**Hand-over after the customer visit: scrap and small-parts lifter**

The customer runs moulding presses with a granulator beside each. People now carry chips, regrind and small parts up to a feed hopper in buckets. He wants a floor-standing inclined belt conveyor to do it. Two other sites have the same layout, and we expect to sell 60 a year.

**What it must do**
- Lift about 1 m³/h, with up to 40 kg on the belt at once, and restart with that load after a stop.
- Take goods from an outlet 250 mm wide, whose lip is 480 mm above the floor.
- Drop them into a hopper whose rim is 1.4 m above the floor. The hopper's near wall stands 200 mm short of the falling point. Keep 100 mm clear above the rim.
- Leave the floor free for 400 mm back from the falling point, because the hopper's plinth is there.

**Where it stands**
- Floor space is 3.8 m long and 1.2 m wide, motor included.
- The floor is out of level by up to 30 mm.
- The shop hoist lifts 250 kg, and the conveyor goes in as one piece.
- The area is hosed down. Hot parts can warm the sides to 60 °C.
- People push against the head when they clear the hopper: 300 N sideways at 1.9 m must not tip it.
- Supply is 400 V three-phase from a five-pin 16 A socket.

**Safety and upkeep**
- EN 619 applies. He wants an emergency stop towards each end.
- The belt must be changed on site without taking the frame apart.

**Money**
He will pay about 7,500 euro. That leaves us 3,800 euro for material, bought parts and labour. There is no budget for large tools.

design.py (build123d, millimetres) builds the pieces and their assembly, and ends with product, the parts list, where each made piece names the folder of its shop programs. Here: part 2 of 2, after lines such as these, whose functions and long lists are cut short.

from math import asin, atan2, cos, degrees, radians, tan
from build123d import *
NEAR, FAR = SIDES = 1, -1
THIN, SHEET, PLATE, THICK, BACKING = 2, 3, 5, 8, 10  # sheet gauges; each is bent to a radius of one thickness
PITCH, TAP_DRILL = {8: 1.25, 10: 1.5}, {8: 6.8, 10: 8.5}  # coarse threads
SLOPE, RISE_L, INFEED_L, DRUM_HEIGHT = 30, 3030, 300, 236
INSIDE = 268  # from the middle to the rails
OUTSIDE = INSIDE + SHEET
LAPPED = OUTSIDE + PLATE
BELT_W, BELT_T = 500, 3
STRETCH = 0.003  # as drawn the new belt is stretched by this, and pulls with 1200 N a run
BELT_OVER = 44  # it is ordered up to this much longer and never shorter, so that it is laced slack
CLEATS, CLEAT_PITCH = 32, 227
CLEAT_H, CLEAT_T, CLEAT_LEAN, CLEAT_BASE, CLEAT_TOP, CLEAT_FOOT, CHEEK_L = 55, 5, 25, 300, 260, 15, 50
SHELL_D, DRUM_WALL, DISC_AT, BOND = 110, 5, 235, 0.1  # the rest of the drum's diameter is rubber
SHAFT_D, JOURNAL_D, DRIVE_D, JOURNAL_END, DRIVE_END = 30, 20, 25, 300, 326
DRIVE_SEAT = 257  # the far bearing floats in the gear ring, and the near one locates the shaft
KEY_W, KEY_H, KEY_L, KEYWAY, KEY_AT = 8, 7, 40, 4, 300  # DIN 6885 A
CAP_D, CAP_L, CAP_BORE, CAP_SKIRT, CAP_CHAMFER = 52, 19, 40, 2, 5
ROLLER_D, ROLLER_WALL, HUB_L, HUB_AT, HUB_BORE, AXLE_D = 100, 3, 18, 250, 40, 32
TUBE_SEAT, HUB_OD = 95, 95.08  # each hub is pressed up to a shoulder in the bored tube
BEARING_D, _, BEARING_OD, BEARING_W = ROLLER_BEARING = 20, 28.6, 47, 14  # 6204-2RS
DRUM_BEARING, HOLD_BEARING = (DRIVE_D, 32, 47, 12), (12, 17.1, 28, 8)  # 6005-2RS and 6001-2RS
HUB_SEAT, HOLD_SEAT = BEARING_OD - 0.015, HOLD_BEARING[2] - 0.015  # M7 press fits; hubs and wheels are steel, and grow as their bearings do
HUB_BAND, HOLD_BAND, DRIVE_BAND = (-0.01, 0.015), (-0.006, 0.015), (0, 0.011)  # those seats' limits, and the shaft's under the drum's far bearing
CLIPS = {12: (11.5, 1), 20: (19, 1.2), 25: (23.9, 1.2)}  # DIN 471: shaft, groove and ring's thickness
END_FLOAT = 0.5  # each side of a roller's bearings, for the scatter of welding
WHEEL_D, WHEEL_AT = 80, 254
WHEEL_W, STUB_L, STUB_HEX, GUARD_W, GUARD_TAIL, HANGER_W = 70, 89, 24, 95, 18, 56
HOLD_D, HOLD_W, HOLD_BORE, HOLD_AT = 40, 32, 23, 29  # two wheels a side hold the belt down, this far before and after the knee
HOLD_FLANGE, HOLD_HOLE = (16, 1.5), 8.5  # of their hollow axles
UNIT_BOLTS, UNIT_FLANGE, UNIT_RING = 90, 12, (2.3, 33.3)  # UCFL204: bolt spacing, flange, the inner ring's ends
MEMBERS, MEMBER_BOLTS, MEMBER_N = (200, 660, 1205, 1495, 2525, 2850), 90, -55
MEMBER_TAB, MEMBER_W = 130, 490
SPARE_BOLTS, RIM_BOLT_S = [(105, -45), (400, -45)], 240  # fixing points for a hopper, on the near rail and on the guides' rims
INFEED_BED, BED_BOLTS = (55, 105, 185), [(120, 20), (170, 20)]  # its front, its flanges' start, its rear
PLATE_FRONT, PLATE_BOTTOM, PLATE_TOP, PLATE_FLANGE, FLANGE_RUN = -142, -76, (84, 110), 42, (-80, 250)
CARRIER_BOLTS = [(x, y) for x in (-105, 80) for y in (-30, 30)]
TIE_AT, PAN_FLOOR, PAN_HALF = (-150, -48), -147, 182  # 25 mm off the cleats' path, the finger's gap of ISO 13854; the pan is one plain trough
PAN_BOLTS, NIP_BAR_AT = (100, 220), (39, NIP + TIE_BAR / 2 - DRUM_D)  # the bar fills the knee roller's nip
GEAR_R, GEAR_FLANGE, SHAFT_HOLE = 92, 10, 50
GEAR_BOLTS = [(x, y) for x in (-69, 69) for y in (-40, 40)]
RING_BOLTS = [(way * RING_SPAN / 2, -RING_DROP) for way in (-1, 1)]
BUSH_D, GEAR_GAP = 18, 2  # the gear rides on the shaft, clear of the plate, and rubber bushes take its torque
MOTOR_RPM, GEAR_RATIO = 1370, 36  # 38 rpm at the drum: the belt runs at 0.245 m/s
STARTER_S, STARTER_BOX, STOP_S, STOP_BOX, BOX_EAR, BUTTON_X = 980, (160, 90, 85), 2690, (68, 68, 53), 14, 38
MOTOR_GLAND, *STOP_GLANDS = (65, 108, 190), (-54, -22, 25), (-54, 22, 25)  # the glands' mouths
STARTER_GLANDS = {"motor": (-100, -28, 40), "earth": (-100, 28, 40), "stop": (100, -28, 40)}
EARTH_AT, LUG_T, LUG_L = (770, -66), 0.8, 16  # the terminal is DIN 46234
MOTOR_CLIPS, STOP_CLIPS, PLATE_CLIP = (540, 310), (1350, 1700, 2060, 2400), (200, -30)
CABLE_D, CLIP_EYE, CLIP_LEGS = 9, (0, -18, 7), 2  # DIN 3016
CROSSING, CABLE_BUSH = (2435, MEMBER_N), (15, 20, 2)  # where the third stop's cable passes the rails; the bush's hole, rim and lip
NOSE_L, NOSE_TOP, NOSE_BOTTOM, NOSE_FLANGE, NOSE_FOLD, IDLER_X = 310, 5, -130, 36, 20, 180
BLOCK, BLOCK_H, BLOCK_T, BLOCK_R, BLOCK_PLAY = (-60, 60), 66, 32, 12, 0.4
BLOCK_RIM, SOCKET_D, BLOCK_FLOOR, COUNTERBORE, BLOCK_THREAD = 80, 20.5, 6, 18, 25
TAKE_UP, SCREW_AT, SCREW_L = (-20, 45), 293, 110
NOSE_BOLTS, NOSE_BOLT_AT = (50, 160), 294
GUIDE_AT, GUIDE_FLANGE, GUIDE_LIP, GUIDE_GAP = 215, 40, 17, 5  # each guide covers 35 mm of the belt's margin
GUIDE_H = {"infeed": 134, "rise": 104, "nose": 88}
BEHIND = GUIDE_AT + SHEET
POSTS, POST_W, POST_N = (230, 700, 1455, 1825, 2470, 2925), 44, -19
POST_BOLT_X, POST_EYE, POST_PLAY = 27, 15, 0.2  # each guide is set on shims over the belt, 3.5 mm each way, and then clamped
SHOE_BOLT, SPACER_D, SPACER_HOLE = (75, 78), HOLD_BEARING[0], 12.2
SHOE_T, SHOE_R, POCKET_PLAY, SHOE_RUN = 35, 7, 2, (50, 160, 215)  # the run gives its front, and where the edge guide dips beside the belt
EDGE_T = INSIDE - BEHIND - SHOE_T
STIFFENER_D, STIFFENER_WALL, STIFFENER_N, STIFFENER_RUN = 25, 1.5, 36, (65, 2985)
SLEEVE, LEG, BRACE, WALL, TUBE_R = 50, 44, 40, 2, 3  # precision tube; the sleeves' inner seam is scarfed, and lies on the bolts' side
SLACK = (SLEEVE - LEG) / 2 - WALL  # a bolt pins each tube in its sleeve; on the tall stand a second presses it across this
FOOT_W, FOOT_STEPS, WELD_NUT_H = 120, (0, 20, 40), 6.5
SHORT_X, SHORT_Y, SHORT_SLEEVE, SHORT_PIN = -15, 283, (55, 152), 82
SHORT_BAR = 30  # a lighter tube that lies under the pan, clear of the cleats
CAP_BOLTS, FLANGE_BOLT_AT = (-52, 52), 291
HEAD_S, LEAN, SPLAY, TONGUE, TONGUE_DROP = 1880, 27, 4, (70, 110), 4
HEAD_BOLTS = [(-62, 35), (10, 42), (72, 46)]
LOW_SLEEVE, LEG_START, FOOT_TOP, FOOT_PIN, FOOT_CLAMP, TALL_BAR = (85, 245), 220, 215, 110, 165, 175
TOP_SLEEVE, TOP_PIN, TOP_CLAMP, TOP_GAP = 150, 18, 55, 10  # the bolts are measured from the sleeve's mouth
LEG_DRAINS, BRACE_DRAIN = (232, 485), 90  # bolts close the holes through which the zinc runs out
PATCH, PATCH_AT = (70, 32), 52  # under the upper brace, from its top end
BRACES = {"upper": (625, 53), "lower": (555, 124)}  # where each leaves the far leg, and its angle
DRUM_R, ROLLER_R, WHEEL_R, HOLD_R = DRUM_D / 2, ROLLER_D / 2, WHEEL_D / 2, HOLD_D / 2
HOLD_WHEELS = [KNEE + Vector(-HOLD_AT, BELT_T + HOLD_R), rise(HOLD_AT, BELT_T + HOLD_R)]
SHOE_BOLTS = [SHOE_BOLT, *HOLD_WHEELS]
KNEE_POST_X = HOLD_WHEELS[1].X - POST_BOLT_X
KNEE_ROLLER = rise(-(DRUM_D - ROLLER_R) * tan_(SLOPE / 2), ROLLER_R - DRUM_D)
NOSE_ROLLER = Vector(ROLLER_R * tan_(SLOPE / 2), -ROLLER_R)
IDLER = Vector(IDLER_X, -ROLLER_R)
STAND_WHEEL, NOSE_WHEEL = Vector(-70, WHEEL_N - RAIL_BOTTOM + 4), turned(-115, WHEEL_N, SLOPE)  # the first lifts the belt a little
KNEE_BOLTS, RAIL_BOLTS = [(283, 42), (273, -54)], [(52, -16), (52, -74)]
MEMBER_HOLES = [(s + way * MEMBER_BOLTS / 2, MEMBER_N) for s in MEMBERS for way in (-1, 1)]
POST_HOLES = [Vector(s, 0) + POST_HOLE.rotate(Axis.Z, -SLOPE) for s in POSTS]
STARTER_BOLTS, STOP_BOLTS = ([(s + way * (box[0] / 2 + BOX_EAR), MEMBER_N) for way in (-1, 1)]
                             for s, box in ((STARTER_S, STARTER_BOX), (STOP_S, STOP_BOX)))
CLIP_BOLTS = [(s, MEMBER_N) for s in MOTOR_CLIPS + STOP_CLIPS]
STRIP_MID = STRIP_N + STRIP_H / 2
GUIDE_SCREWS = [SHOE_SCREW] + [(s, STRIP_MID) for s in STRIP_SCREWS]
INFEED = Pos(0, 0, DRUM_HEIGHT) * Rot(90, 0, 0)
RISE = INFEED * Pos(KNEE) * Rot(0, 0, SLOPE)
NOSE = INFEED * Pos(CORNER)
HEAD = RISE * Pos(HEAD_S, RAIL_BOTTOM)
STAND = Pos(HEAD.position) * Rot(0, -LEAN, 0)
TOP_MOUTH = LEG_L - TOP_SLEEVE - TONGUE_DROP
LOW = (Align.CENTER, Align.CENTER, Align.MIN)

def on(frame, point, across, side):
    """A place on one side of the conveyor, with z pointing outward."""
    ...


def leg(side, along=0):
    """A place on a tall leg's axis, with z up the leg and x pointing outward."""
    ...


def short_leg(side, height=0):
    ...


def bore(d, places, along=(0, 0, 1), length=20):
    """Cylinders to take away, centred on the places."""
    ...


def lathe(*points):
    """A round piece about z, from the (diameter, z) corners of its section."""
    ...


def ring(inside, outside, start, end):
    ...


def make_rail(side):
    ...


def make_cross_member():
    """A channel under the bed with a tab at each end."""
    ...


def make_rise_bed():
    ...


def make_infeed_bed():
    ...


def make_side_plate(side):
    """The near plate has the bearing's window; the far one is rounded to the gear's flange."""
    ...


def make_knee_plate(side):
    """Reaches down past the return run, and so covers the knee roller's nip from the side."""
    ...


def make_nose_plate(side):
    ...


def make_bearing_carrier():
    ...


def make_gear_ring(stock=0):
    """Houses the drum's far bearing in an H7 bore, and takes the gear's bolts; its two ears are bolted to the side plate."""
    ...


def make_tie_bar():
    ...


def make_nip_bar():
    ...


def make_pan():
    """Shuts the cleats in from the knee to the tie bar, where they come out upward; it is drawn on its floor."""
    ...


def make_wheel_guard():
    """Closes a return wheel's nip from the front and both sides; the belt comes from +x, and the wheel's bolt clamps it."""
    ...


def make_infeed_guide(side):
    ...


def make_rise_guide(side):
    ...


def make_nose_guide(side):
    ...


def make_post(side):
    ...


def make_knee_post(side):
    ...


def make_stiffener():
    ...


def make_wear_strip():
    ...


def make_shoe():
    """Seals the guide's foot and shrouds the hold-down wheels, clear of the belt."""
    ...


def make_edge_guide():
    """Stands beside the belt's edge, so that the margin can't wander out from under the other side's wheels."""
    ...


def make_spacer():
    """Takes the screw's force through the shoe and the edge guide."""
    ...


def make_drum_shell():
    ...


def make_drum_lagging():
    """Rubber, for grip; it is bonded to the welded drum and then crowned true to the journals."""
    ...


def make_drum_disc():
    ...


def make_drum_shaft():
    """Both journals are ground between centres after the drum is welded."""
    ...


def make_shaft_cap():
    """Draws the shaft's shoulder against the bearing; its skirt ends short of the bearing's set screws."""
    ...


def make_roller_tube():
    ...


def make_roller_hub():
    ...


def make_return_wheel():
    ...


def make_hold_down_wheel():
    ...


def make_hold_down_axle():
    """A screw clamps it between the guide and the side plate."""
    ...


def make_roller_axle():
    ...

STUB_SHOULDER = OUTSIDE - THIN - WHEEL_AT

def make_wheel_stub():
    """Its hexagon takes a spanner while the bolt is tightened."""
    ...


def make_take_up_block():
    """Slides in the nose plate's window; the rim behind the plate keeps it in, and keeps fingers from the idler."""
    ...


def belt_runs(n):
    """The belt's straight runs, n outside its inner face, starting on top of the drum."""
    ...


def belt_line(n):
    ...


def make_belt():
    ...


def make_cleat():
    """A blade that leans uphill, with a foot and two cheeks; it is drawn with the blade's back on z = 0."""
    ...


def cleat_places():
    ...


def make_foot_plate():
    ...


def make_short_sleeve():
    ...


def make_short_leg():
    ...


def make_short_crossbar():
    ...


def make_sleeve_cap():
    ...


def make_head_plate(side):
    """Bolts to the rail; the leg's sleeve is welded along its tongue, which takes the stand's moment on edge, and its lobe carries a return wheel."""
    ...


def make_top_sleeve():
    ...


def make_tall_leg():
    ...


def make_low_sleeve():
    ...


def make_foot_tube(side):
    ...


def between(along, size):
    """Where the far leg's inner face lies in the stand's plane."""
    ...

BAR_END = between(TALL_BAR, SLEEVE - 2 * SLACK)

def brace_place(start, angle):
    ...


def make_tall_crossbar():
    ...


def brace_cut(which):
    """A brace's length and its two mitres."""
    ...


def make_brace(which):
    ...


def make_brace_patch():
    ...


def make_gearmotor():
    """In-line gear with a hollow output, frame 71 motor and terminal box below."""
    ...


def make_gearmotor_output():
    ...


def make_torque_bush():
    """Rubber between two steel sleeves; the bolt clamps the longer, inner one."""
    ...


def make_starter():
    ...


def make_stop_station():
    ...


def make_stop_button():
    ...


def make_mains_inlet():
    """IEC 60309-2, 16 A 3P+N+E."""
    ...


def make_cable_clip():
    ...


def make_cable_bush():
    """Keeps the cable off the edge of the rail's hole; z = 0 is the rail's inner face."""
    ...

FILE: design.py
def make_bearing_unit():
    with BuildPart() as unit:
        with BuildSketch():
            Circle(30)
            with GridLocations(UNIT_BOLTS, 0, 2, 1):
                Circle(11.5)
            make_hull()
        extrude(amount=UNIT_FLANGE)
        add(lathe((0, 0), (58, 0), (55, 25.5), (0, 25.5)))
        Cylinder(14.15, 60, mode=Mode.SUBTRACT)
        Cylinder(25, 8, mode=Mode.SUBTRACT)
        with GridLocations(UNIT_BOLTS, 0, 2, 1):
            Hole(6)
    return unit.part


def make_bearing_unit_ring():
    return ring(JOURNAL_D, 28.2, *UNIT_RING)


def make_bearing_outer(inside, rim, outside, width):
    return ring(rim + 0.1, outside, -width, 0)


def make_bearing_inner(inside, rim, outside, width):
    return ring(inside, rim, -width, 0)


def make_circlip(d):
    inside, thickness = CLIPS[d]
    with BuildPart() as clip:
        add(ring(inside, inside + d / 4, 0, thickness))
        Box(0.18 * d, d, 3 * thickness, align=(Align.CENTER, Align.MAX, Align.CENTER), mode=Mode.SUBTRACT)
    return clip.part


def make_earth_lug():
    with BuildPart() as lug:
        Cylinder(7, LUG_T, align=LOW)
        Box(LUG_L, 4, LUG_T, align=(Align.MIN, Align.CENTER, Align.MIN))
        add(bore(4, [(LUG_L - 2.5, 0, 2.2)], (1, 0, 0), 5))
        Hole(8.4 / 2)
    return lug.part


def make_key():
    with BuildPart() as key:
        with BuildSketch():
            SlotOverall(KEY_L, KEY_W)
        extrude(amount=KEY_H)
    return key.part


def hexagon(d, flats, height, washer=0, length=0):
    """A bolt, or without a length a nut; washer is the diameter of its flange."""
    with BuildPart() as part:
        with BuildSketch():
            RegularPolygon(flats / 2, 6, major_radius=False)
        extrude(amount=height)
        if washer:
            add(lathe((0, 0), (washer, 0), (washer, 1.3), (flats, 2.5), (0, 2.5)))
        if length:
            add(lathe((0, 0), (d, 0), (d, 0.8 - length), (d - 1.6, -length), (0, -length)))
        else:
            Hole(d / 2)
    return part.part


def pan_head(d, length, head, height):
    return lathe((0, -length), (d - 1.2, -length), (d, 1 - length), (d, 0), (head, 0), (head, height / 3), (0.6 * head, height), (0, height))


def thread(male, d, start, end):
    return {"male": male, "d": d, "pitch": PITCH[d], "from": start, "to": end}


def flange_bolt(d, length):
    entry = {"bought": f"hex flange bolt M{d} x {length}, class 8.8, zinc plated, DIN 6921, with locking patch", "material": "steel, class 8.8",
             "finish": "zinc steel", "threads": [thread(True, d, [0, 0, -2], [0, 0, -length])]}
    return hexagon(d, *{8: (13, 8.1, 18), 10: (15, 9.2, 22.3)}[d], length), entry


def flange_nut(d):
    entry = {"bought": f"serrated flange nut M{d}, class 8, zinc plated, DIN 6923", "material": "steel, class 8",
             "finish": "zinc steel", "threads": [thread(False, d, [0, 0, 0], [0, 0, d])]}
    return hexagon(d, *{8: (13, 8, 17.9), 10: (15, 10, 21.8)}[d]), entry


if __name__ == "__main__":
    UP, DOWN, FRONT, BACK = (0, 0, 1), (0, 0, -1), (-1, 0, 0), (1, 0, 0)
    NAMED = {NEAR: "near", FAR: "far"}
    Z_TO_X, Z_TO_Y, FLIP = Rot(0, 90, 0), Rot(-90, 0, 0), Rot(180, 0, 0)
    MOTOR = on(INFEED, (0, 0), OUTSIDE + GEAR_GAP, FAR)
    FAR_BEARING = on(INFEED, (0, 0), DRIVE_SEAT + DRUM_BEARING[3], FAR)
    STARTER, STOP = (on(RISE, (s, MEMBER_N), OUTSIDE, FAR) for s in (STARTER_S, STOP_S))
    CABLE_CLIPS = [on(RISE, point, OUTSIDE, FAR) for point in CLIP_BOLTS] + [on(INFEED, PLATE_CLIP, OUTSIDE, FAR)]
    NEAR_STOP = on(RISE, (STOP_S, MEMBER_N), OUTSIDE, NEAR)
    CABLE_BUSHES = [on(RISE, CROSSING, INSIDE, side) for side in SIDES]
    CROSS_CLIP = RISE * Pos(MEMBERS[-2] - MEMBER_TAB / 2, MEMBER_N - CLIP_EYE[1]) * Rot(0, -90, 0)  # on a cross member's web
    ROLLERS = {"knee roller": INFEED * Pos(KNEE_ROLLER), "nose roller": NOSE * Pos(NOSE_ROLLER), "idler": NOSE * Pos(IDLER)}
    HUBS = [on(roller, (0, 0), HUB_AT, side) for roller in ROLLERS.values() for side in SIDES]
    RETURNS = [Pos(frame.position) * Rot(90, 0, 0) * Rot(0, 0, degrees(atan2(-(run % 0).Y, -(run % 0).X)))  # x points up the belt that comes on
               for frame, run in ((HEAD * Pos(STAND_WHEEL), belt_runs(0)[-3]), (NOSE * Pos(NOSE_WHEEL), belt_runs(0)[-4]))]
    WHEELS = [on(frame, (0, 0), WHEEL_AT, side) for frame in RETURNS for side in SIDES]
    HOLD_AXLES = [on(INFEED, point, BEHIND, side) for side in SIDES for point in HOLD_WHEELS]
    HOLD_DOWNS = [axle * Pos(0, 0, HOLD_FLANGE[1] + HOLD_W) for axle in HOLD_AXLES]
    BEARINGS = HUBS + [end for place in WHEELS for end in (place, place * Pos(0, 0, -WHEEL_W) * FLIP)]
    HOLD_BEARINGS = [end for place in HOLD_DOWNS for end in (place, place * Pos(0, 0, -HOLD_W) * FLIP)]

    SCREWS = [NOSE * Pos(NOSE_L, IDLER.Y, side * SCREW_AT) * Z_TO_X for side in SIDES]
    SHORT_NUTS = [short_leg(side, SHORT_PIN) * Pos(SLEEVE / 2, 0) * Z_TO_X for side in SIDES]
    TALL_NUTS = [leg(side, z) * Pos(SLEEVE / 2 + SLACK, 0) * Z_TO_X for side in SIDES
                 for z in (FOOT_PIN, FOOT_CLAMP, TOP_MOUTH + TOP_PIN, TOP_MOUTH + TOP_CLAMP)]
    NOSE_NUTS = [NOSE * Pos(x, NOSE_TOP - PLATE, side * NOSE_BOLT_AT) * Z_TO_Y * FLIP for side in SIDES for x in NOSE_BOLTS]
    RIM_NUTS = [RISE * Pos(RIM_BOLT_S, GUIDE_H["rise"] - SHEET, side * (GUIDE_AT + GUIDE_FLANGE / 2)) * Z_TO_Y * FLIP for side in SIDES]
    UPPER, LOWER = (brace_place(between(along, LEG), angle) for along, angle in BRACES.values())
    DRAINS = {**{f"{tube}-{i}": leg(side, z) * Pos(-across, 0) for i, side in enumerate(SIDES, 1)
                 for tube, z, across in zip(("Low sleeve", "Tall leg"), LEG_DRAINS, (SLEEVE / 2 - SLACK, LEG / 2))},
              "Upper brace-1": UPPER * Pos(-BRACE / 2, 0, BRACE_DRAIN)}
    DRAIN_NUTS = [place * Z_TO_X * FLIP for place in DRAINS.values()]
    PATCH_PLACE = UPPER * Pos(-BRACE / 2, 0, brace_cut("upper")[0] - PATCH_AT) * Z_TO_X * FLIP
    EARTH = on(RISE, EARTH_AT, OUTSIDE, FAR)
    CLEAT_PLACES = cleat_places()

    hardware = {
        **{f"Bolt M{d}x{length}": flange_bolt(d, length) for d, length in ((8, 16), (8, 20), (8, 25), (10, 20), (10, 25), (10, 30))},
        **{f"Nut M{d}": flange_nut(d) for d in PITCH},
        "Axle screw": (lathe((0, -20), (10, -20), (10, 0), (16, 0), (16, 10), (8.6, 10), (8.6, 5), (0, 5)), {"bought": "ISO4762 M10x20"}),
        "Shoe screw": (pan_head(8, 70, 14, 4.4), {"bought": "ISO7380 M8x70", "finish": "zinc steel"}),
        "Strip screw": (pan_head(4.8, 19, 9.1, 4), {"bought": "TAPPING 4.8x19"})}
    fixings = {name: [] for name in hardware}

    def fix(joint, name, places, grip=None):
        """Notes the screws of a joint, and their nuts if it has a grip."""
        length = -hardware[name][0].bounding_box().min.Z
        for place in places:
            fixings[name].append((joint, place, length + 2))
            if grip:
                fixings["Nut M10" if "M10" in name else "Nut M8"].append((joint, place * Pos(0, 0, -grip) * FLIP, length - grip + 30))

    def both(frame, points, across, sides=SIDES):
        return [on(frame, point, across, side) for side in sides for point in points]

    def upright(frame, xs, y, across):
        return [frame * Pos(x, y, side * across) * Z_TO_Y for side in SIDES for x in xs]

    fix("members", "Bolt M8x16", both(RISE, MEMBER_HOLES[:-2], OUTSIDE), SHEET + THIN)
    fix("members", "Bolt M8x16", both(RISE, SPARE_BOLTS, OUTSIDE, [NEAR]), SHEET)
    fix("nose", "Bolt M8x20", both(RISE, MEMBER_HOLES[-2:], LAPPED), PLATE + SHEET + THIN)
    fix("nose", "Bolt M10x20", both(NOSE, [NOSE_ROLLER], LAPPED))
    fix("nose", "Axle screw", both(NOSE, [IDLER], OUTSIDE + BLOCK_FLOOR))
    fix("carrier", "Bolt M8x16", both(INFEED, CARRIER_BOLTS, OUTSIDE, [NEAR]))
    fix("infeed", "Bolt M8x16", both(INFEED, BED_BOLTS, OUTSIDE), SHEET + THIN)
    fix("infeed", "Bolt M8x20", both(INFEED, [TIE_AT], OUTSIDE))
    fix("knee", "Bolt M10x20", both(INFEED, KNEE_BOLTS[:1], LAPPED) + both(RISE, RAIL_BOLTS, LAPPED), PLATE + SHEET)
    fix("knee foot", "Bolt M10x20", both(INFEED, KNEE_BOLTS[1:], LAPPED), PLATE + SHEET)
    fix("knee", "Bolt M10x20", both(INFEED, [KNEE_ROLLER], LAPPED))
    fix("knee", "Bolt M8x20", both(RISE, [NIP_BAR_AT], LAPPED))
    fix("bearing", "Bolt M10x20", both(INFEED, [(-UNIT_BOLTS / 2, 0), (UNIT_BOLTS / 2, 0)], INSIDE + UNIT_FLANGE, [NEAR]))
    fix("cap", "Bolt M10x30", both(INFEED, [(0, 0)], INSIDE + UNIT_RING[1] + CAP_L - CAP_SKIRT, [NEAR]))
    fix("gear", "Bolt M8x25", both(INFEED, GEAR_BOLTS, OUTSIDE + GEAR_FLANGE + 2 * GEAR_GAP, [FAR]))
    fix("controls", "Bolt M8x20", both(RISE, STARTER_BOLTS, LAPPED, [FAR]) + both(RISE, STOP_BOLTS, LAPPED), PLATE + SHEET)  # these clamp plastic ears: tighten to 4 Nm
    fix("controls", "Bolt M8x16", [clip * Pos(0, 0, CLIP_LEGS) for clip in CABLE_CLIPS], CLIP_LEGS + SHEET)
    fix("controls", "Bolt M8x16", [EARTH * Pos(0, 0, LUG_T)], LUG_T + SHEET)
    fix("controls", "Bolt M8x16", [CROSS_CLIP * Pos(0, 0, CLIP_LEGS)], CLIP_LEGS + THIN)
    fix("short stand", "Bolt M8x16", upright(INFEED, CAP_BOLTS, PLATE_BOTTOM + SHEET, FLANGE_BOLT_AT))
    fix("short feet", "Bolt M8x16", [nut * Pos(0, 0, WELD_NUT_H) for nut in SHORT_NUTS])
    fix("tall legs", "Bolt M8x16", [nut * Pos(0, 0, WELD_NUT_H) for nut in TALL_NUTS[::2] + DRAIN_NUTS])
    fix("tall legs", "Bolt M8x16", [nut * Pos(0, 0, 16 - WALL - 2 * SLACK) for nut in TALL_NUTS[1::2]])  # these bear on the tube's wall: tighten to 4 Nm
    fix("heads", "Bolt M10x25", both(HEAD, HEAD_BOLTS, OUTSIDE + THICK), THICK + SHEET)
    fix("wheels", "Bolt M10x25", both(HEAD, [STAND_WHEEL], OUTSIDE + THICK))
    fix("wheels", "Bolt M10x20", both(NOSE, [NOSE_WHEEL], LAPPED))
    for s, hole in zip(POSTS, POST_HOLES[:-1]):
        fix(f"post {s}", "Bolt M8x20", both(RISE, [hole], OUTSIDE), SHEET + PLATE + POST_PLAY + THIN)
    fix(f"post {POSTS[-1]}", "Bolt M8x25", both(RISE, POST_HOLES[-1:], LAPPED), 2 * PLATE + SHEET + POST_PLAY + THIN)
    fix("nose guides", "Bolt M8x16", upright(NOSE, NOSE_BOLTS, NOSE_TOP + SHEET, NOSE_BOLT_AT))
    fix("rims", "Bolt M8x16", [nut * FLIP * Pos(0, 0, SHEET) for nut in RIM_NUTS])
    fix("pan", "Bolt M8x16", upright(INFEED, PAN_BOLTS, PLATE_BOTTOM + SHEET, FLANGE_BOLT_AT), SHEET + THIN)
    fix("ring", "Bolt M8x16", both(INFEED, RING_BOLTS, OUTSIDE, [FAR]))
    for point, across in zip(SHOE_BOLTS, (OUTSIDE, OUTSIDE, LAPPED)):  # these clamp thin sleeves: tighten to 12 Nm
        fix("shoes", "Shoe screw", [place * FLIP for place in both(INFEED, [point], GUIDE_AT)], across - GUIDE_AT)
    for side in SIDES:
        fix(f"strip {NAMED[side]}", "Strip screw", [place * FLIP for place in both(RISE, GUIDE_SCREWS, GUIDE_AT, [side])])

    def screws(name):
        return [place * hardware[name][0] for _, place, _ in fixings[name]]

    def copies(part, places):
        return [place * part for place in places]

    def handed(make, frame, across, side):
        return frame * Pos(0, 0, side * across) * make(side)

    def posts(side):
        return copies(make_post(side), [RISE * Pos(s, 0, side * (INSIDE - PLATE)) * Rot(0, 0, -SLOPE) for s in POSTS])

    assembly = Compound(children=[
        handed(make_rail, RISE, INSIDE, NEAR),  # Rail near
        handed(make_rail, RISE, INSIDE, FAR),  # Rail far
        *copies(make_cross_member(), [RISE * Pos(s - MEMBER_TAB / 2, 0) * Z_TO_X for s in MEMBERS]),  # Cross member
        RISE * Rot(90, 0, 0) * make_rise_bed(),  # Rise bed
        INFEED * Pos(0, DRUM_R) * Rot(90, 0, 0) * make_infeed_bed(),  # Infeed bed
        handed(make_side_plate, INFEED, INSIDE, NEAR),  # Side plate near
        handed(make_side_plate, INFEED, INSIDE, FAR),  # Side plate far
        handed(make_knee_plate, INFEED, OUTSIDE, NEAR),  # Knee plate near
        handed(make_knee_plate, INFEED, OUTSIDE, FAR),  # Knee plate far
        handed(make_nose_plate, NOSE, OUTSIDE, NEAR),  # Nose plate near
        handed(make_nose_plate, NOSE, OUTSIDE, FAR),  # Nose plate far
        on(INFEED, (0, 0), INSIDE - BACKING, NEAR) * make_bearing_carrier(),  # Bearing carrier
        INFEED * Pos(0, 0, -INSIDE) * make_gear_ring(),  # Gear ring
        INFEED * Pos(TIE_AT) * make_tie_bar(),  # Tie bar
        RISE * Pos(NIP_BAR_AT) * make_nip_bar(),  # Nip bar
        Pos(0, 0, DRUM_HEIGHT + PAN_FLOOR) * make_pan(),  # Pan
        handed(make_infeed_guide, INFEED, GUIDE_AT, NEAR),  # Infeed guide near
        handed(make_infeed_guide, INFEED, GUIDE_AT, FAR),  # Infeed guide far
        handed(make_rise_guide, RISE, GUIDE_AT, NEAR),  # Rise guide near
        handed(make_rise_guide, RISE, GUIDE_AT, FAR),  # Rise guide far
        handed(make_nose_guide, NOSE, GUIDE_AT, NEAR),  # Nose guide near
        handed(make_nose_guide, NOSE, GUIDE_AT, FAR),  # Nose guide far
        *posts(NEAR),  # Post near
        *posts(FAR),  # Post far
        handed(make_knee_post, INFEED * Pos(KNEE_POST_X, 0), OUTSIDE, NEAR),  # Knee post near
        handed(make_knee_post, INFEED * Pos(KNEE_POST_X, 0), OUTSIDE, FAR),  # Knee post far
        *copies(make_stiffener(), [p * Z_TO_X for p in both(RISE, [(0, STIFFENER_N)], BEHIND + STIFFENER_D / 2)]),  # Stiffener
        *copies(make_wear_strip(), both(RISE, [(0, STRIP_MID)], BEHIND)),  # Wear strip
        *copies(make_shoe(), [INFEED * Pos(0, 0, z) for z in (BEHIND, -BEHIND - SHOE_T)]),  # Hold-down shoe
        *copies(make_edge_guide(), [INFEED * Pos(0, 0, z) for z in (INSIDE - EDGE_T, -INSIDE)]),  # Edge guide
        *copies(make_spacer(), both(INFEED, [SHOE_BOLT], 0)),  # Spacer
        *copies(make_hold_down_axle(), HOLD_AXLES),  # Hold-down axle
        *copies(make_hold_down_wheel(), HOLD_DOWNS),  # Hold-down wheel
        *copies(make_bearing_outer(*HOLD_BEARING), HOLD_BEARINGS),  # Hold-down bearing outer
        *copies(make_bearing_inner(*HOLD_BEARING), HOLD_BEARINGS),  # Hold-down bearing inner
        *copies(make_circlip(SPACER_D), HOLD_DOWNS),  # Hold-down circlip
        INFEED * make_drum_shell(),  # Drum shell
        INFEED * make_drum_lagging(),  # Drum lagging
        *copies(make_drum_disc(), both(INFEED, [(0, 0)], DISC_AT)),  # Drum disc
        INFEED * make_drum_shaft(),  # Drum shaft
        INFEED * Pos(DRIVE_D / 2 - KEYWAY, 0, -KEY_AT) * Z_TO_X * make_key(),  # Key
        on(INFEED, (0, 0), INSIDE, NEAR) * make_bearing_unit(),  # Flange bearing
        on(INFEED, (0, 0), INSIDE, NEAR) * make_bearing_unit_ring(),  # Flange bearing ring
        on(INFEED, (0, 0), INSIDE + UNIT_RING[1] - CAP_SKIRT, NEAR) * make_shaft_cap(),  # Shaft cap
        FAR_BEARING * make_bearing_outer(*DRUM_BEARING),  # Drum bearing outer
        FAR_BEARING * make_bearing_inner(*DRUM_BEARING),  # Drum bearing inner
        FAR_BEARING * make_circlip(DRIVE_D),  # Drum circlip
        *copies(make_torque_bush(), [MOTOR * Pos(point) for point in GEAR_BOLTS]),  # Torque bush
        MOTOR * make_gearmotor(),  # Gearmotor
        MOTOR * make_gearmotor_output(),  # Gearmotor output
        STARTER * make_starter(),  # Motor starter
        STARTER * Pos(BUTTON_X, 0, STARTER_BOX[2]) * make_stop_button(),  # Starter stop button
        STARTER * Pos(0, STARTER_BOX[1] / 2, STARTER_BOX[2] / 2) * Z_TO_Y * make_mains_inlet(),  # Mains inlet
        *copies(make_stop_station(), [STOP, NEAR_STOP]),  # Stop station
        *copies(make_stop_button(), [place * Pos(0, 0, STOP_BOX[2]) for place in (STOP, NEAR_STOP)]),  # Stop button
        *copies(make_cable_clip(), CABLE_CLIPS + [CROSS_CLIP]),  # Cable clip
        *copies(make_cable_bush(), CABLE_BUSHES),  # Cable bush
        EARTH * make_earth_lug(),  # Earth lug
        *copies(make_roller_tube(), ROLLERS.values()),  # Roller tube
        *copies(make_roller_hub(), HUBS),  # Roller hub
        *copies(make_roller_axle(), ROLLERS.values()),  # Roller axle
        *copies(make_wheel_stub(), [place * Pos(0, 0, STUB_SHOULDER) * FLIP for place in WHEELS]),  # Wheel stub
        *copies(make_return_wheel(), WHEELS),  # Return wheel
        *copies(make_wheel_guard(), [frame * Pos(0, 0, z) for frame in RETURNS for z in (OUTSIDE - GUARD_W, -OUTSIDE)]),  # Wheel guard
        *copies(make_bearing_outer(*ROLLER_BEARING), BEARINGS),  # Bearing outer
        *copies(make_bearing_inner(*ROLLER_BEARING), BEARINGS),  # Bearing inner
        *copies(make_circlip(BEARING_D), [hub * Pos(0, 0, END_FLOAT) for hub in HUBS] + BEARINGS[len(HUBS) + 1::2]),  # Circlip
        *copies(make_take_up_block(), both(NOSE, [IDLER], OUTSIDE)),  # Take-up block
        *copies(hexagon(10, 16, 6.4, length=SCREW_L), SCREWS),  # Take-up screw
        *copies(hexagon(10, 16, 8.4), [screw * Pos(0, 0, -PLATE) * FLIP for screw in SCREWS]),  # Lock nut
        INFEED * make_belt(),  # Belt
        *copies(make_cleat(), CLEAT_PLACES),  # Cleat
        *copies(make_foot_plate(), [Pos(p.position.X, p.position.Y) for at in (short_leg, leg) for p in map(at, SIDES)]),  # Foot plate

        *copies(make_short_leg(), [short_leg(side, THICK) for side in SIDES]),  # Short leg
        *copies(make_short_sleeve(), [short_leg(side, SHORT_SLEEVE[0]) for side in SIDES]),  # Short sleeve
        *copies(make_sleeve_cap(), [Pos(0, -SHORT_Y, SHORT_SLEEVE[1]), Pos(0, SHORT_Y, SHORT_SLEEVE[1] + THICK) * FLIP]),  # Sleeve cap
        Pos(SHORT_X, SHORT_Y - SLEEVE / 2, DRUM_HEIGHT + PAN_FLOOR - SHORT_BAR / 2) * Rot(90, 0, 0) * make_short_crossbar(),  # Short crossbar
        handed(make_head_plate, HEAD, OUTSIDE, NEAR),  # Head plate near
        handed(make_head_plate, HEAD, OUTSIDE, FAR),  # Head plate far
        *copies(make_top_sleeve(), [leg(side, TOP_MOUTH) * Pos(SLACK, 0) for side in SIDES]),  # Top sleeve
        *copies(make_tall_leg(), [leg(side, LEG_START) for side in SIDES]),  # Tall leg
        *copies(make_low_sleeve(), [leg(side, LOW_SLEEVE[0]) * Pos(SLACK, 0) for side in SIDES]),  # Low sleeve
        leg(NEAR) * make_foot_tube(NEAR),  # Foot tube near
        leg(FAR) * make_foot_tube(FAR),  # Foot tube far
        brace_place(BAR_END, 90) * make_tall_crossbar(),  # Tall crossbar
        UPPER * make_brace("upper"),  # Upper brace
        LOWER * make_brace("lower"),  # Lower brace
        PATCH_PLACE * make_brace_patch(),  # Brace patch
        *copies(hexagon(8, 14, WELD_NUT_H), TALL_NUTS + SHORT_NUTS + NOSE_NUTS + DRAIN_NUTS + RIM_NUTS),  # Weld nut
        *screws("Bolt M8x16"),  # Bolt M8x16
        *screws("Bolt M8x20"),  # Bolt M8x20

        *screws("Bolt M8x25"),  # Bolt M8x25
        *screws("Bolt M10x20"),  # Bolt M10x20
        *screws("Bolt M10x25"),  # Bolt M10x25
        *screws("Bolt M10x30"),  # Bolt M10x30
        *screws("Nut M8"),  # Nut M8
        *screws("Nut M10"),  # Nut M10
        *screws("Axle screw"),  # Axle screw
        *screws("Shoe screw"),  # Shoe screw
        *screws("Strip screw"),  # Strip screw
    ])

    def made(material, finish, *names):
        return {name: {"folder": name.lower().replace(" ", "_").replace("-", "_"), "material": material, "finish": finish} for name in names}

    def pairs(*names):
        return [f"{name} {side}" for name in names for side in NAMED.values()]

    def bought(name, material, finish, **more):
        return {"bought": name, "material": material, "finish": finish, **more}

    def numbered(name, *numbers):
        return [f"{name}-{i}" for i in numbers]

    def axis(place):
        return place.z_axis.direction

    def put(names, way, travel=100):
        return {"put": [names] if isinstance(names, str) else names, "from": way, "travel": travel}

    def group(name, first, *steps):
        return {"group": name, "steps": [{"put": [first]}, *steps]}

    def screw_up(*joints):
        """The steps that put in the screws of these joints, and then their nuts."""
        steps = {}
        for name in sorted(fixings, key=lambda name: name.startswith("Nut")):
            for i, (joint, place, travel) in enumerate(fixings[name], 1):
                if joint in joints:
                    steps.setdefault((name, round(travel), *(round(v, 6) for v in axis(place))), []).append(f"{name}-{i}")
        return [put(names, way, travel) for (_, travel, *way), names in steps.items()]

    def bearing(i, name="Bearing"):
        return [f"{name} outer-{i}", f"{name} inner-{i}"]

    def sealed(name, number):
        return {f"{name} {half}": {"bought": f"BEARING {number}-2RS"} for half in ("outer", "inner")}

    def cable(d, finish, *places):
        """A cable through places on the frame; at each it runs along that place's x."""
        return {"d": d, "finish": finish, "through": [["frame", place.position, place.x_axis.direction] for place in places]}

    def fit(size, d, *heights):
        """The limits of a diameter about z, at these heights."""
        return [{"at": [d / 2, 0, z], "size": size} for z in heights]

    def out(side):
        return (0, -side, 0)

    NORMAL, UP_STAND = RISE.y_axis.direction, axis(STAND)
    GEARMOTOR = "in-line gearmotor 400 V 0.37 kW, ratio 36, 38 rpm, hollow shaft 25, backstop, IP55"
    SWITCH = ("switch and plug unit 400 V: motor protection switch 1.1 A with start button, emergency stop, 230 V undervoltage release, "
              "phase-sequence relay and CEE 16 A 3P+N+E inlet with phase inverter, IP55")
    STATION = "emergency stop station 68 x 68 with fixing ears, 40 mm head, 2 NC, two cable glands and a blanking plug, IP65"
    REVERSED = Rot(0, 0, 180)
    EYES = [clip * Pos(CLIP_EYE) for clip in CABLE_CLIPS]
    UNIT = "two-bolt flange ball bearing with set screws, bore 20, bolts 90 apart"
    pieces = {
        **made("galvanised steel DX51D", "zinc steel", *pairs("Rail", "Side plate", "Nose guide"), "Cross member", "Rise bed", "Infeed bed",
               "Pan", "Wheel guard"),
        **made("mild steel S235", "zinc steel",
               *pairs("Knee plate", "Nose plate", "Rise guide", "Post", "Knee post", "Head plate", "Foot tube"),
               "Gear ring", "Tie bar", "Nip bar", "Stiffener", "Spacer", "Drum shell", "Drum disc", "Roller tube", "Roller hub", "Foot plate", "Short leg",
               "Short sleeve", "Sleeve cap", "Short crossbar", "Top sleeve", "Tall leg", "Low sleeve", "Tall crossbar", "Upper brace", "Lower brace",
               "Brace patch", "Return wheel", "Hold-down wheel"),
        **made("mild steel S235", "black paint", "Bearing carrier"),
        **made("structural steel S355", "zinc steel", "Drum shaft", *pairs("Infeed guide")),
        **made("steel C45", "zinc steel", "Roller axle", "Wheel stub", "Hold-down axle"),
        **made("aluminium 6061-T6", "black", "Take-up block", "Shaft cap"),
        **made("HDPE", "black plastic", "Wear strip", "Hold-down shoe", "Edge guide"),
        **made("rubber NBR", "black rubber", "Drum lagging"),
        **made("TPU", "#0a5cc0 plastic", "Cleat"),
        "Belt": bought(f"conveyor belt, cross-rigid two-ply polyurethane on monofilament fabric, 8 N/mm per 1 %, with hinged spiral lacing, "
                       f"{BELT_W} x {BELT_T} x {belt_line(BELT_T / 2).length / (1 + STRETCH):.0f} (+{BELT_OVER}/-0)", "TPU", "black rubber"),
        "Gearmotor": bought(GEARMOTOR, "aluminium", "aluminium", grams=11000),
        "Gearmotor output": bought(GEARMOTOR, "steel C45", "steel"),
        "Torque bush": bought(f"rubber-metal bush 8 x {BUSH_D} x {GEAR_FLANGE + 2 * GEAR_GAP}", "steel", "zinc steel", grams=14),
        "Motor starter": bought(SWITCH, "PC-ABS V0", "light grey plastic", grams=700),
        "Starter stop button": bought(SWITCH, "PA6", "red plastic"),
        "Mains inlet": bought(SWITCH, "PA6 V0", "red plastic"),
        "Stop station": bought(STATION, "PC-ABS V0", "yellow plastic", grams=140),
        "Stop button": bought(STATION, "PA6", "red plastic"),
        "Cable clip": bought(f"P-clip {CABLE_D} mm, band 20 wide, rubber-lined steel, M8, DIN 3016", "zinc steel", "zinc steel"),
        "Cable bush": bought(f"push-in cable bush, bore {CABLE_D + 1}, for a {CABLE_BUSH[0]} mm hole in {SHEET} mm sheet", "PA6", "black plastic"),
        "Flange bearing": bought(UNIT, "cast iron", "black paint", grams=390),
        "Flange bearing ring": bought(UNIT, "bearing steel 100Cr6", "bright steel"),
        **sealed("Bearing", 6204), **sealed("Drum bearing", 6005), **sealed("Hold-down bearing", 6001),
        **{name: bought(f"retaining ring for a {d} mm shaft, DIN 471", "spring steel", "blackened spring steel")
           for name, d in (("Circlip", BEARING_D), ("Drum circlip", DRIVE_D), ("Hold-down circlip", SPACER_D))},
        "Earth lug": bought("bare crimp ring terminal M8, 2.5 mm2, DIN 46234", "copper, tinned", "tin"),
        "Key": bought("parallel key DIN6885 A 8 x 7 x 40, steel C45", "steel C45", "bright steel"),
        "Take-up screw": {"bought": f"ISO4017 M10x{SCREW_L}"},
        "Lock nut": {"bought": "ISO4032 M10"},
        "Weld nut": bought("hexagon weld nut M8, DIN 929", "mild steel S235", "zinc steel",
                           threads=[thread(False, 8, [0, 0, 0], [0, 0, WELD_NUT_H])]),
        **{name: entry for name, (_, entry) in hardware.items()}}

    pieces["Take-up block"]["threads"] = [thread(False, 10, *[[x, 0, SCREW_AT - OUTSIDE] for x in (BLOCK[1], BLOCK[1] - BLOCK_THREAD)])]

    bodies = {"frame": [],
              "drum": ["Drum shell-1", "Drum disc-1", "Drum disc-2", "Drum shaft-1", "Key-1", "Gearmotor output-1", "Flange bearing ring-1",
                       "Drum lagging-1", "Drum bearing inner-1", "Drum circlip-1", "Shaft cap-1", "Bolt M10x30-1"],
              "take-up": ["Roller axle-3", "Axle screw-1", "Axle screw-2", *numbered("Take-up block", 1, 2),
                          *numbered("Bearing inner", 5, 6), *numbered("Circlip", 5, 6)]}
    joints = [{"name": "drive", "type": "hinge", "on": "frame", "moves": "drum", "at": INFEED.position, "axis": out(FAR)},
              {"name": "take-up", "type": "slide", "on": "frame", "moves": "take-up", "at": ROLLERS["idler"].position, "axis": BACK,
               "range": TAKE_UP}]
    couples, order = [], []
    welds = [("Drum shell-1", "Drum disc-1"), ("Drum shell-1", "Drum disc-2"), ("Drum shaft-1", "Drum disc-1"), ("Drum shaft-1", "Drum disc-2"),
             ("Upper brace-1", "Tall leg-1"), ("Upper brace-1", "Tall leg-2"), ("Lower brace-1", "Tall leg-2"), ("Lower brace-1", "Tall crossbar-1")]
    drain_nuts = [f"Weld nut-{i}" for i, _ in enumerate(DRAINS, len(TALL_NUTS + SHORT_NUTS + NOSE_NUTS) + 1)]
    welds += [("Upper brace-1", "Brace patch-1"), *zip(DRAINS, drain_nuts)]
    welds += [("Belt-1", cleat) for cleat in numbered("Cleat", *range(1, CLEATS + 1))]  # high-frequency welds; the steel is MIG welded
    joins = [[f"Circlip-{i}", axle, "snap"] for i, axle in enumerate(
        numbered("Roller axle", 1, 1, 2, 2, 3, 3) + numbered("Wheel stub", 1, 2, 3, 4), 1)]
    bushes = numbered("Torque bush", 1, 2, 3, 4)
    joins += [[f"Cable bush-{i}", f"Rail {hand_}-1", "press"] for i, hand_ in enumerate(NAMED.values(), 1)]
    joins += [["Drum lagging-1", "Drum shell-1", "glue"], ["Drum circlip-1", "Drum shaft-1", "snap"], *[[bush, "Gearmotor-1", "press"] for bush in bushes]]

    def runs_on_belt(name, place, parent, rim, crossed=False):
        joints.append({"name": name, "type": "hinge", "on": parent, "moves": name, "at": place.position, "axis": out(FAR)})
        couples.append({"follows": name, "drive": "drive", "between": [rim, "Drum lagging-1"], "belt": "Belt-1", "crossed": crossed})

    for i, (name, place) in enumerate(ROLLERS.items(), 1):
        tube, ends = f"Roller tube-{i}", {NEAR: 2 * i - 1, FAR: 2 * i}
        bodies[name] = [tube, *numbered("Roller hub", *ends.values()), *numbered("Bearing outer", *ends.values())]
        runs_on_belt(name, place, "take-up" if name == "idler" else "frame", tube)
        joins += [[part, f"Roller hub-{k}", "press"] for k in ends.values() for part in (tube, f"Bearing outer-{k}")]
        order.append(group(name, tube, *[put(f"Roller hub-{k}", out(side)) for side, k in ends.items()],
                           put(f"Roller axle-{i}", out(NEAR), 600),
                           *[put(part, out(side)) for side, k in ends.items() for part in (bearing(k), f"Circlip-{k}")]))

    def runs_on_margin(name, place, rim, kind, ends, *steps):
        """A wheel with a bearing pressed into each end, and the steps that put it on its axle."""
        bodies[name] = [rim, *numbered(f"{kind} outer", *ends)]
        runs_on_belt(name, place, "frame", rim, crossed=True)
        joins.extend([rim, outer, "press"] for outer in bodies[name][1:])
        order.append(group(name, rim, *[put(bearing(k, kind), way * axis(place)) for k, way in zip(ends, (1, -1))], *steps))

    for i, place in enumerate(WHEELS, 1):
        runs_on_margin(f"wheel {i}", place, f"Return wheel-{i}", "Bearing", (len(HUBS) + 2 * i - 1, len(HUBS) + 2 * i),
                       put(f"Wheel stub-{i}", axis(place)), put(f"Circlip-{len(HUBS) + i}", -axis(place)), put(f"Wheel guard-{i}", place.x_axis.direction))
    for i, place in enumerate(HOLD_DOWNS, 1):
        axle, clip = f"Hold-down axle-{i}", f"Hold-down circlip-{i}"
        runs_on_margin(f"hold-down {i}", place, f"Hold-down wheel-{i}", "Hold-down bearing", (2 * i - 1, 2 * i),
                       put(axle, -axis(place)), put(clip, axis(place)))
        joins.append([clip, axle, "snap"])
    for i, (side, hand_) in enumerate(NAMED.items(), 1):
        name, guide_, up_leg = f"screw {hand_}", f"Rise guide {hand_}-1", axis(leg(side))
        bodies[name] = [f"Take-up screw-{i}", f"Lock nut-{i}"]
        joints.append({"name": name, "type": "hinge", "on": "frame", "moves": name, "at": SCREWS[i - 1].position, "axis": FRONT,
                       "range": [360 * mm / PITCH[10] for mm in TAKE_UP], "holds_by": [f"Lock nut-{i}", f"Nose plate {hand_}-1"]})
        angles = numbered(f"Post {hand_}", *range(1, len(POSTS) + 1))
        low_nuts, top_nuts = numbered("Weld nut", 4 * i - 3, 4 * i - 2), numbered("Weld nut", 4 * i - 1, 4 * i)
        short_nut, rim_nut = numbered("Weld nut", len(TALL_NUTS) + i, len(TALL_NUTS + SHORT_NUTS + NOSE_NUTS + DRAIN_NUTS) + i)
        nose_nuts = numbered("Weld nut", *[len(TALL_NUTS + SHORT_NUTS) + 2 * i - k for k in (1, 0)])
        welds += [(guide_, part) for part in (rim_nut, f"Stiffener-{i}", *angles)] + [
            (f"Infeed guide {hand_}-1", f"Knee post {hand_}-1"), *[(f"Nose plate {hand_}-1", nut) for nut in nose_nuts],
            (f"Short leg-{i}", f"Foot plate-{i}"), (f"Foot tube {hand_}-1", f"Foot plate-{i + 2}"),
            *[(f"Top sleeve-{i}", part) for part in (f"Head plate {hand_}-1", *top_nuts)],
            *[(f"Short sleeve-{i}", part) for part in ("Short crossbar-1", f"Sleeve cap-{i}", short_nut)],
            *[(f"Low sleeve-{i}", part) for part in ("Tall crossbar-1", f"Tall leg-{i}", *low_nuts)]]
        order += [group(f"rise guide {hand_}", guide_, put(rim_nut, -NORMAL, 30), put(f"Stiffener-{i}", out(side)), put(angles, out(side)),
                        put([f"Wear strip-{i}", f"Hold-down shoe-{i}"], -NORMAL), *screw_up(f"strip {hand_}"),
                        *[put(f"@hold-down {k}", out(side)) for k in (2 * i - 1, 2 * i)], put(f"Edge guide-{i}", out(side)), put(f"Spacer-{i}", out(side))),
                  group(f"infeed guide {hand_}", f"Infeed guide {hand_}-1", put(f"Knee post {hand_}-1", out(side))),
                  group(f"short foot {hand_}", f"Foot plate-{i}", put(f"Short leg-{i}", UP)),
                  group(f"tall foot {hand_}", f"Foot plate-{i + 2}", put(f"Foot tube {hand_}-1", UP)),
                  group(f"nose plate {hand_}", f"Nose plate {hand_}-1", put(nose_nuts, DOWN, 15)),
                  group(f"head {hand_}", f"Head plate {hand_}-1", put(f"Top sleeve-{i}", out(side)), put(top_nuts, out(side))),
                  group(f"leg {hand_}", f"Low sleeve-{i}", put(f"Tall leg-{i}", up_leg), put(low_nuts, out(side))),
                  group(f"sleeve {hand_}", f"Short sleeve-{i}", put(f"Sleeve cap-{i}", UP), put(short_nut, out(side)))]
    couples += [{"follows": "take-up", "drive": "screw near", "ratio": PITCH[10] / 360, "between": ["Take-up block-1", "Take-up screw-1"]},
                {"follows": "screw far", "drive": "take-up", "ratio": 360 / PITCH[10], "between": ["Take-up screw-2", "Take-up block-2"]}]

    def each(name, way=out, travel=100):
        """One step for each side."""
        return [put(name.format(hand=NAMED[side], i=i), way(side) if callable(way) else way, travel) for i, side in enumerate(SIDES, 1)]

    order += [
        group("drum", "Drum shaft-1", *each("Drum disc-{i}"), put("Drum shell-1", out(NEAR), 650), put("Drum lagging-1", out(NEAR), 650),
              put(bearing(1, "Drum bearing"), out(FAR)), put("Drum circlip-1", out(FAR)), put("Key-1", BACK)),
        {"group": "gear", "steps": [{"put": ["Gearmotor-1", "Gearmotor output-1"]}, put(bushes, out(NEAR))]},
        group("short stand", "Short crossbar-1", *each("@sleeve {hand}"), *each("@short foot {hand}", DOWN), *screw_up("short feet")),
        group("tall stand", "Tall crossbar-1", *each("@leg {hand}"),
              put("Lower brace-1", STAND.x_axis.direction), put("Upper brace-1", STAND.x_axis.direction),
              put("Brace patch-1", STAND.x_axis.direction), *[put(nut, axis(place), 15) for nut, place in zip(drain_nuts, DRAIN_NUTS)],
              *each("@tall foot {hand}", lambda side: -axis(leg(side)), 200), *each("@head {hand}", lambda side: axis(leg(side)), 200),
              *screw_up("tall legs")),
        group("near plate", "Side plate near-1", put("Bearing carrier-1", out(FAR)), *screw_up("carrier")),
        group("belt", "Belt-1", *[put(f"Cleat-{i}", (place * Rot(-CLEAT_LEAN, 0, 0)).y_axis.direction) for i, place in enumerate(CLEAT_PLACES, 1)]),
        {"put": ["Rail far-1"]}, put(numbered("Cross member", *range(1, len(MEMBERS) + 1)), out(NEAR)),
        put("Rail near-1", out(NEAR)), *screw_up("members"),
        put("@nose plate far", out(FAR)), put("Take-up block-2", out(NEAR)), put("@nose roller", UP, 200), put("@idler", out(NEAR)),
        put("Take-up block-1", out(NEAR)), put("@nose plate near", out(NEAR)), *screw_up("nose"),
        *each("Lock nut-{i}"), *each("Take-up screw-{i}", BACK, 130),
        put("Side plate far-1", FRONT), put("Knee plate far-1", out(FAR)), put("Gear ring-1", out(NEAR)), *screw_up("ring"),
        {"put": ["@knee roller"], "path": [[0, -PLATE, 0], [0, 0, -200]]},
        put("@drum", out(NEAR)), put(["Infeed bed-1", "Tie bar-1", "Nip bar-1"], out(NEAR)), put("@near plate", out(NEAR)), put("Knee plate near-1", out(NEAR)),

        *screw_up("infeed"), *screw_up("knee"), *screw_up("knee foot"),
        put(["Flange bearing-1", "Flange bearing ring-1"], out(NEAR)), *screw_up("bearing"),
        put("Shaft cap-1", out(NEAR)), *screw_up("cap"),
        put("@tall stand", -UP_STAND, 200), *screw_up("heads"),
        put(["Motor starter-1", "Starter stop button-1", "Mains inlet-1"], out(FAR)), put(["Stop station-1", "Stop button-1"], out(FAR)),
        put(["Stop station-2", "Stop button-2"], out(NEAR)), *each("Cable bush-{i}"),
        put(f"Cable clip-{len(CABLE_CLIPS) + 1}", axis(CROSS_CLIP), 30),
        put(["Earth lug-1", *numbered("Cable clip", *range(1, len(CABLE_CLIPS) + 1))], out(FAR), 30), *screw_up("controls"),
        put("Rise bed-1", NORMAL), *each("@rise guide {hand}", UP, 200), *[step for s in POSTS for step in screw_up(f"post {s}")],
        *each("@infeed guide {hand}", FRONT, 500), *screw_up("shoes", "rims"), *each("Nose guide {hand}-1", UP), *screw_up("nose guides"),
        {"put": ["@belt"], "in_place": "threaded"},
        *[put(f"@wheel {i}", -NORMAL) for i in range(1, len(WHEELS) + 1)], *screw_up("wheels"),
        put("Pan-1", DOWN, 150), *screw_up("pan"), put("@short stand", DOWN), *screw_up("short stand"),
        put("@gear", out(FAR)),
        *[{"put": [f"Bolt M8x25-{i}"], "path": [[0, travel, 0], [place.position.X, 0, 0]]}
          for i, (joint, place, travel) in enumerate(fixings["Bolt M8x25"], 1) if joint == "gear"]]

    product = {
        "name": "Cleated incline belt conveyor", "yearly": 60, "pieces": pieces, "bodies": bodies,
        "joins": joins + [[*pair, "weld"] for pair in welds], "joints": joints, "couples": couples,
        "stops": [{"joint": "take-up", "at": end, "between": ["Take-up block-1", "Nose plate near-1"]} for end in TAKE_UP],
        "bends": [["Belt-1", part] for part in bodies["idler"] + bodies["take-up"] if part.startswith("Roller")],
        "cables": [
            cable(CABLE_D, "black rubber", *[place * REVERSED for place in (  # three phases and the motor's earth
                STARTER * Pos(STARTER_GLANDS["motor"]), *EYES[:len(MOTOR_CLIPS)], on(RISE, (60, MEMBER_N), OUTSIDE + 45, FAR),
                EYES[-1], MOTOR * Pos(MOTOR_GLAND))]),
            cable(CABLE_D, "black rubber", STARTER * Pos(STARTER_GLANDS["stop"]), *EYES[len(MOTOR_CLIPS):-3],  # opens the undervoltage release's circuit
                  on(RISE, (HEAD_S, MEMBER_N), OUTSIDE + 30, FAR), *EYES[-3:-1], STOP * Pos(STOP_GLANDS[0])),
            cable(CABLE_D, "black rubber", STOP * Pos(STOP_GLANDS[1]) * REVERSED, CABLE_BUSHES[1] * Z_TO_X,  # puts the third stop in the same circuit
                  CROSS_CLIP * Pos(CLIP_EYE), CABLE_BUSHES[0] * Z_TO_X * REVERSED, NEAR_STOP * Pos(STOP_GLANDS[0])),
            cable(3.6, "green plastic", STARTER * Pos(STARTER_GLANDS["earth"]) * REVERSED, EARTH * Pos(LUG_L, 0, 2.2) * REVERSED)],  # the frame's own earth
        "order": order,
        "tolerances": {  # what turns under the belt's pull sits tight, so that it can't creep
            "Roller tube": {"features": fit("H7", TUBE_SEAT, HUB_AT - HUB_L / 2, HUB_L / 2 - HUB_AT)},
            "Roller hub": {"features": fit("js7", HUB_OD, -HUB_L / 2) + fit(HUB_BAND, HUB_SEAT, -BEARING_W / 2)},
            "Return wheel": {"features": fit(HUB_BAND, HUB_SEAT, -BEARING_W / 2, BEARING_W / 2 - WHEEL_W)},
            "Hold-down wheel": {"features": fit(HOLD_BAND, HOLD_SEAT, -HOLD_BEARING[3] / 2, HOLD_BEARING[3] / 2 - HOLD_W)},
            "Drum shaft": {"features": fit(DRIVE_BAND, DRIVE_D, -DRIVE_SEAT - DRUM_BEARING[3] / 2)}},
        "show": [{"move": {"drive": 6 * MOTOR_RPM / GEAR_RATIO * 6}, "seconds": 6, "steady": True}],
        "carries": [{"on": ["Rise bed-1"], "newtons": 450}],
        "spec": {"volts": 400, "watts": 370, "ip": 55, "loads": [
            {"joint": "drive", "newton_metres": 85},  # the gearmotor's rating
            {"on": "Roller tube-3", "newtons": 4200, "way": FRONT}]}}  # both runs of the belt when the lagged drum passes that torque
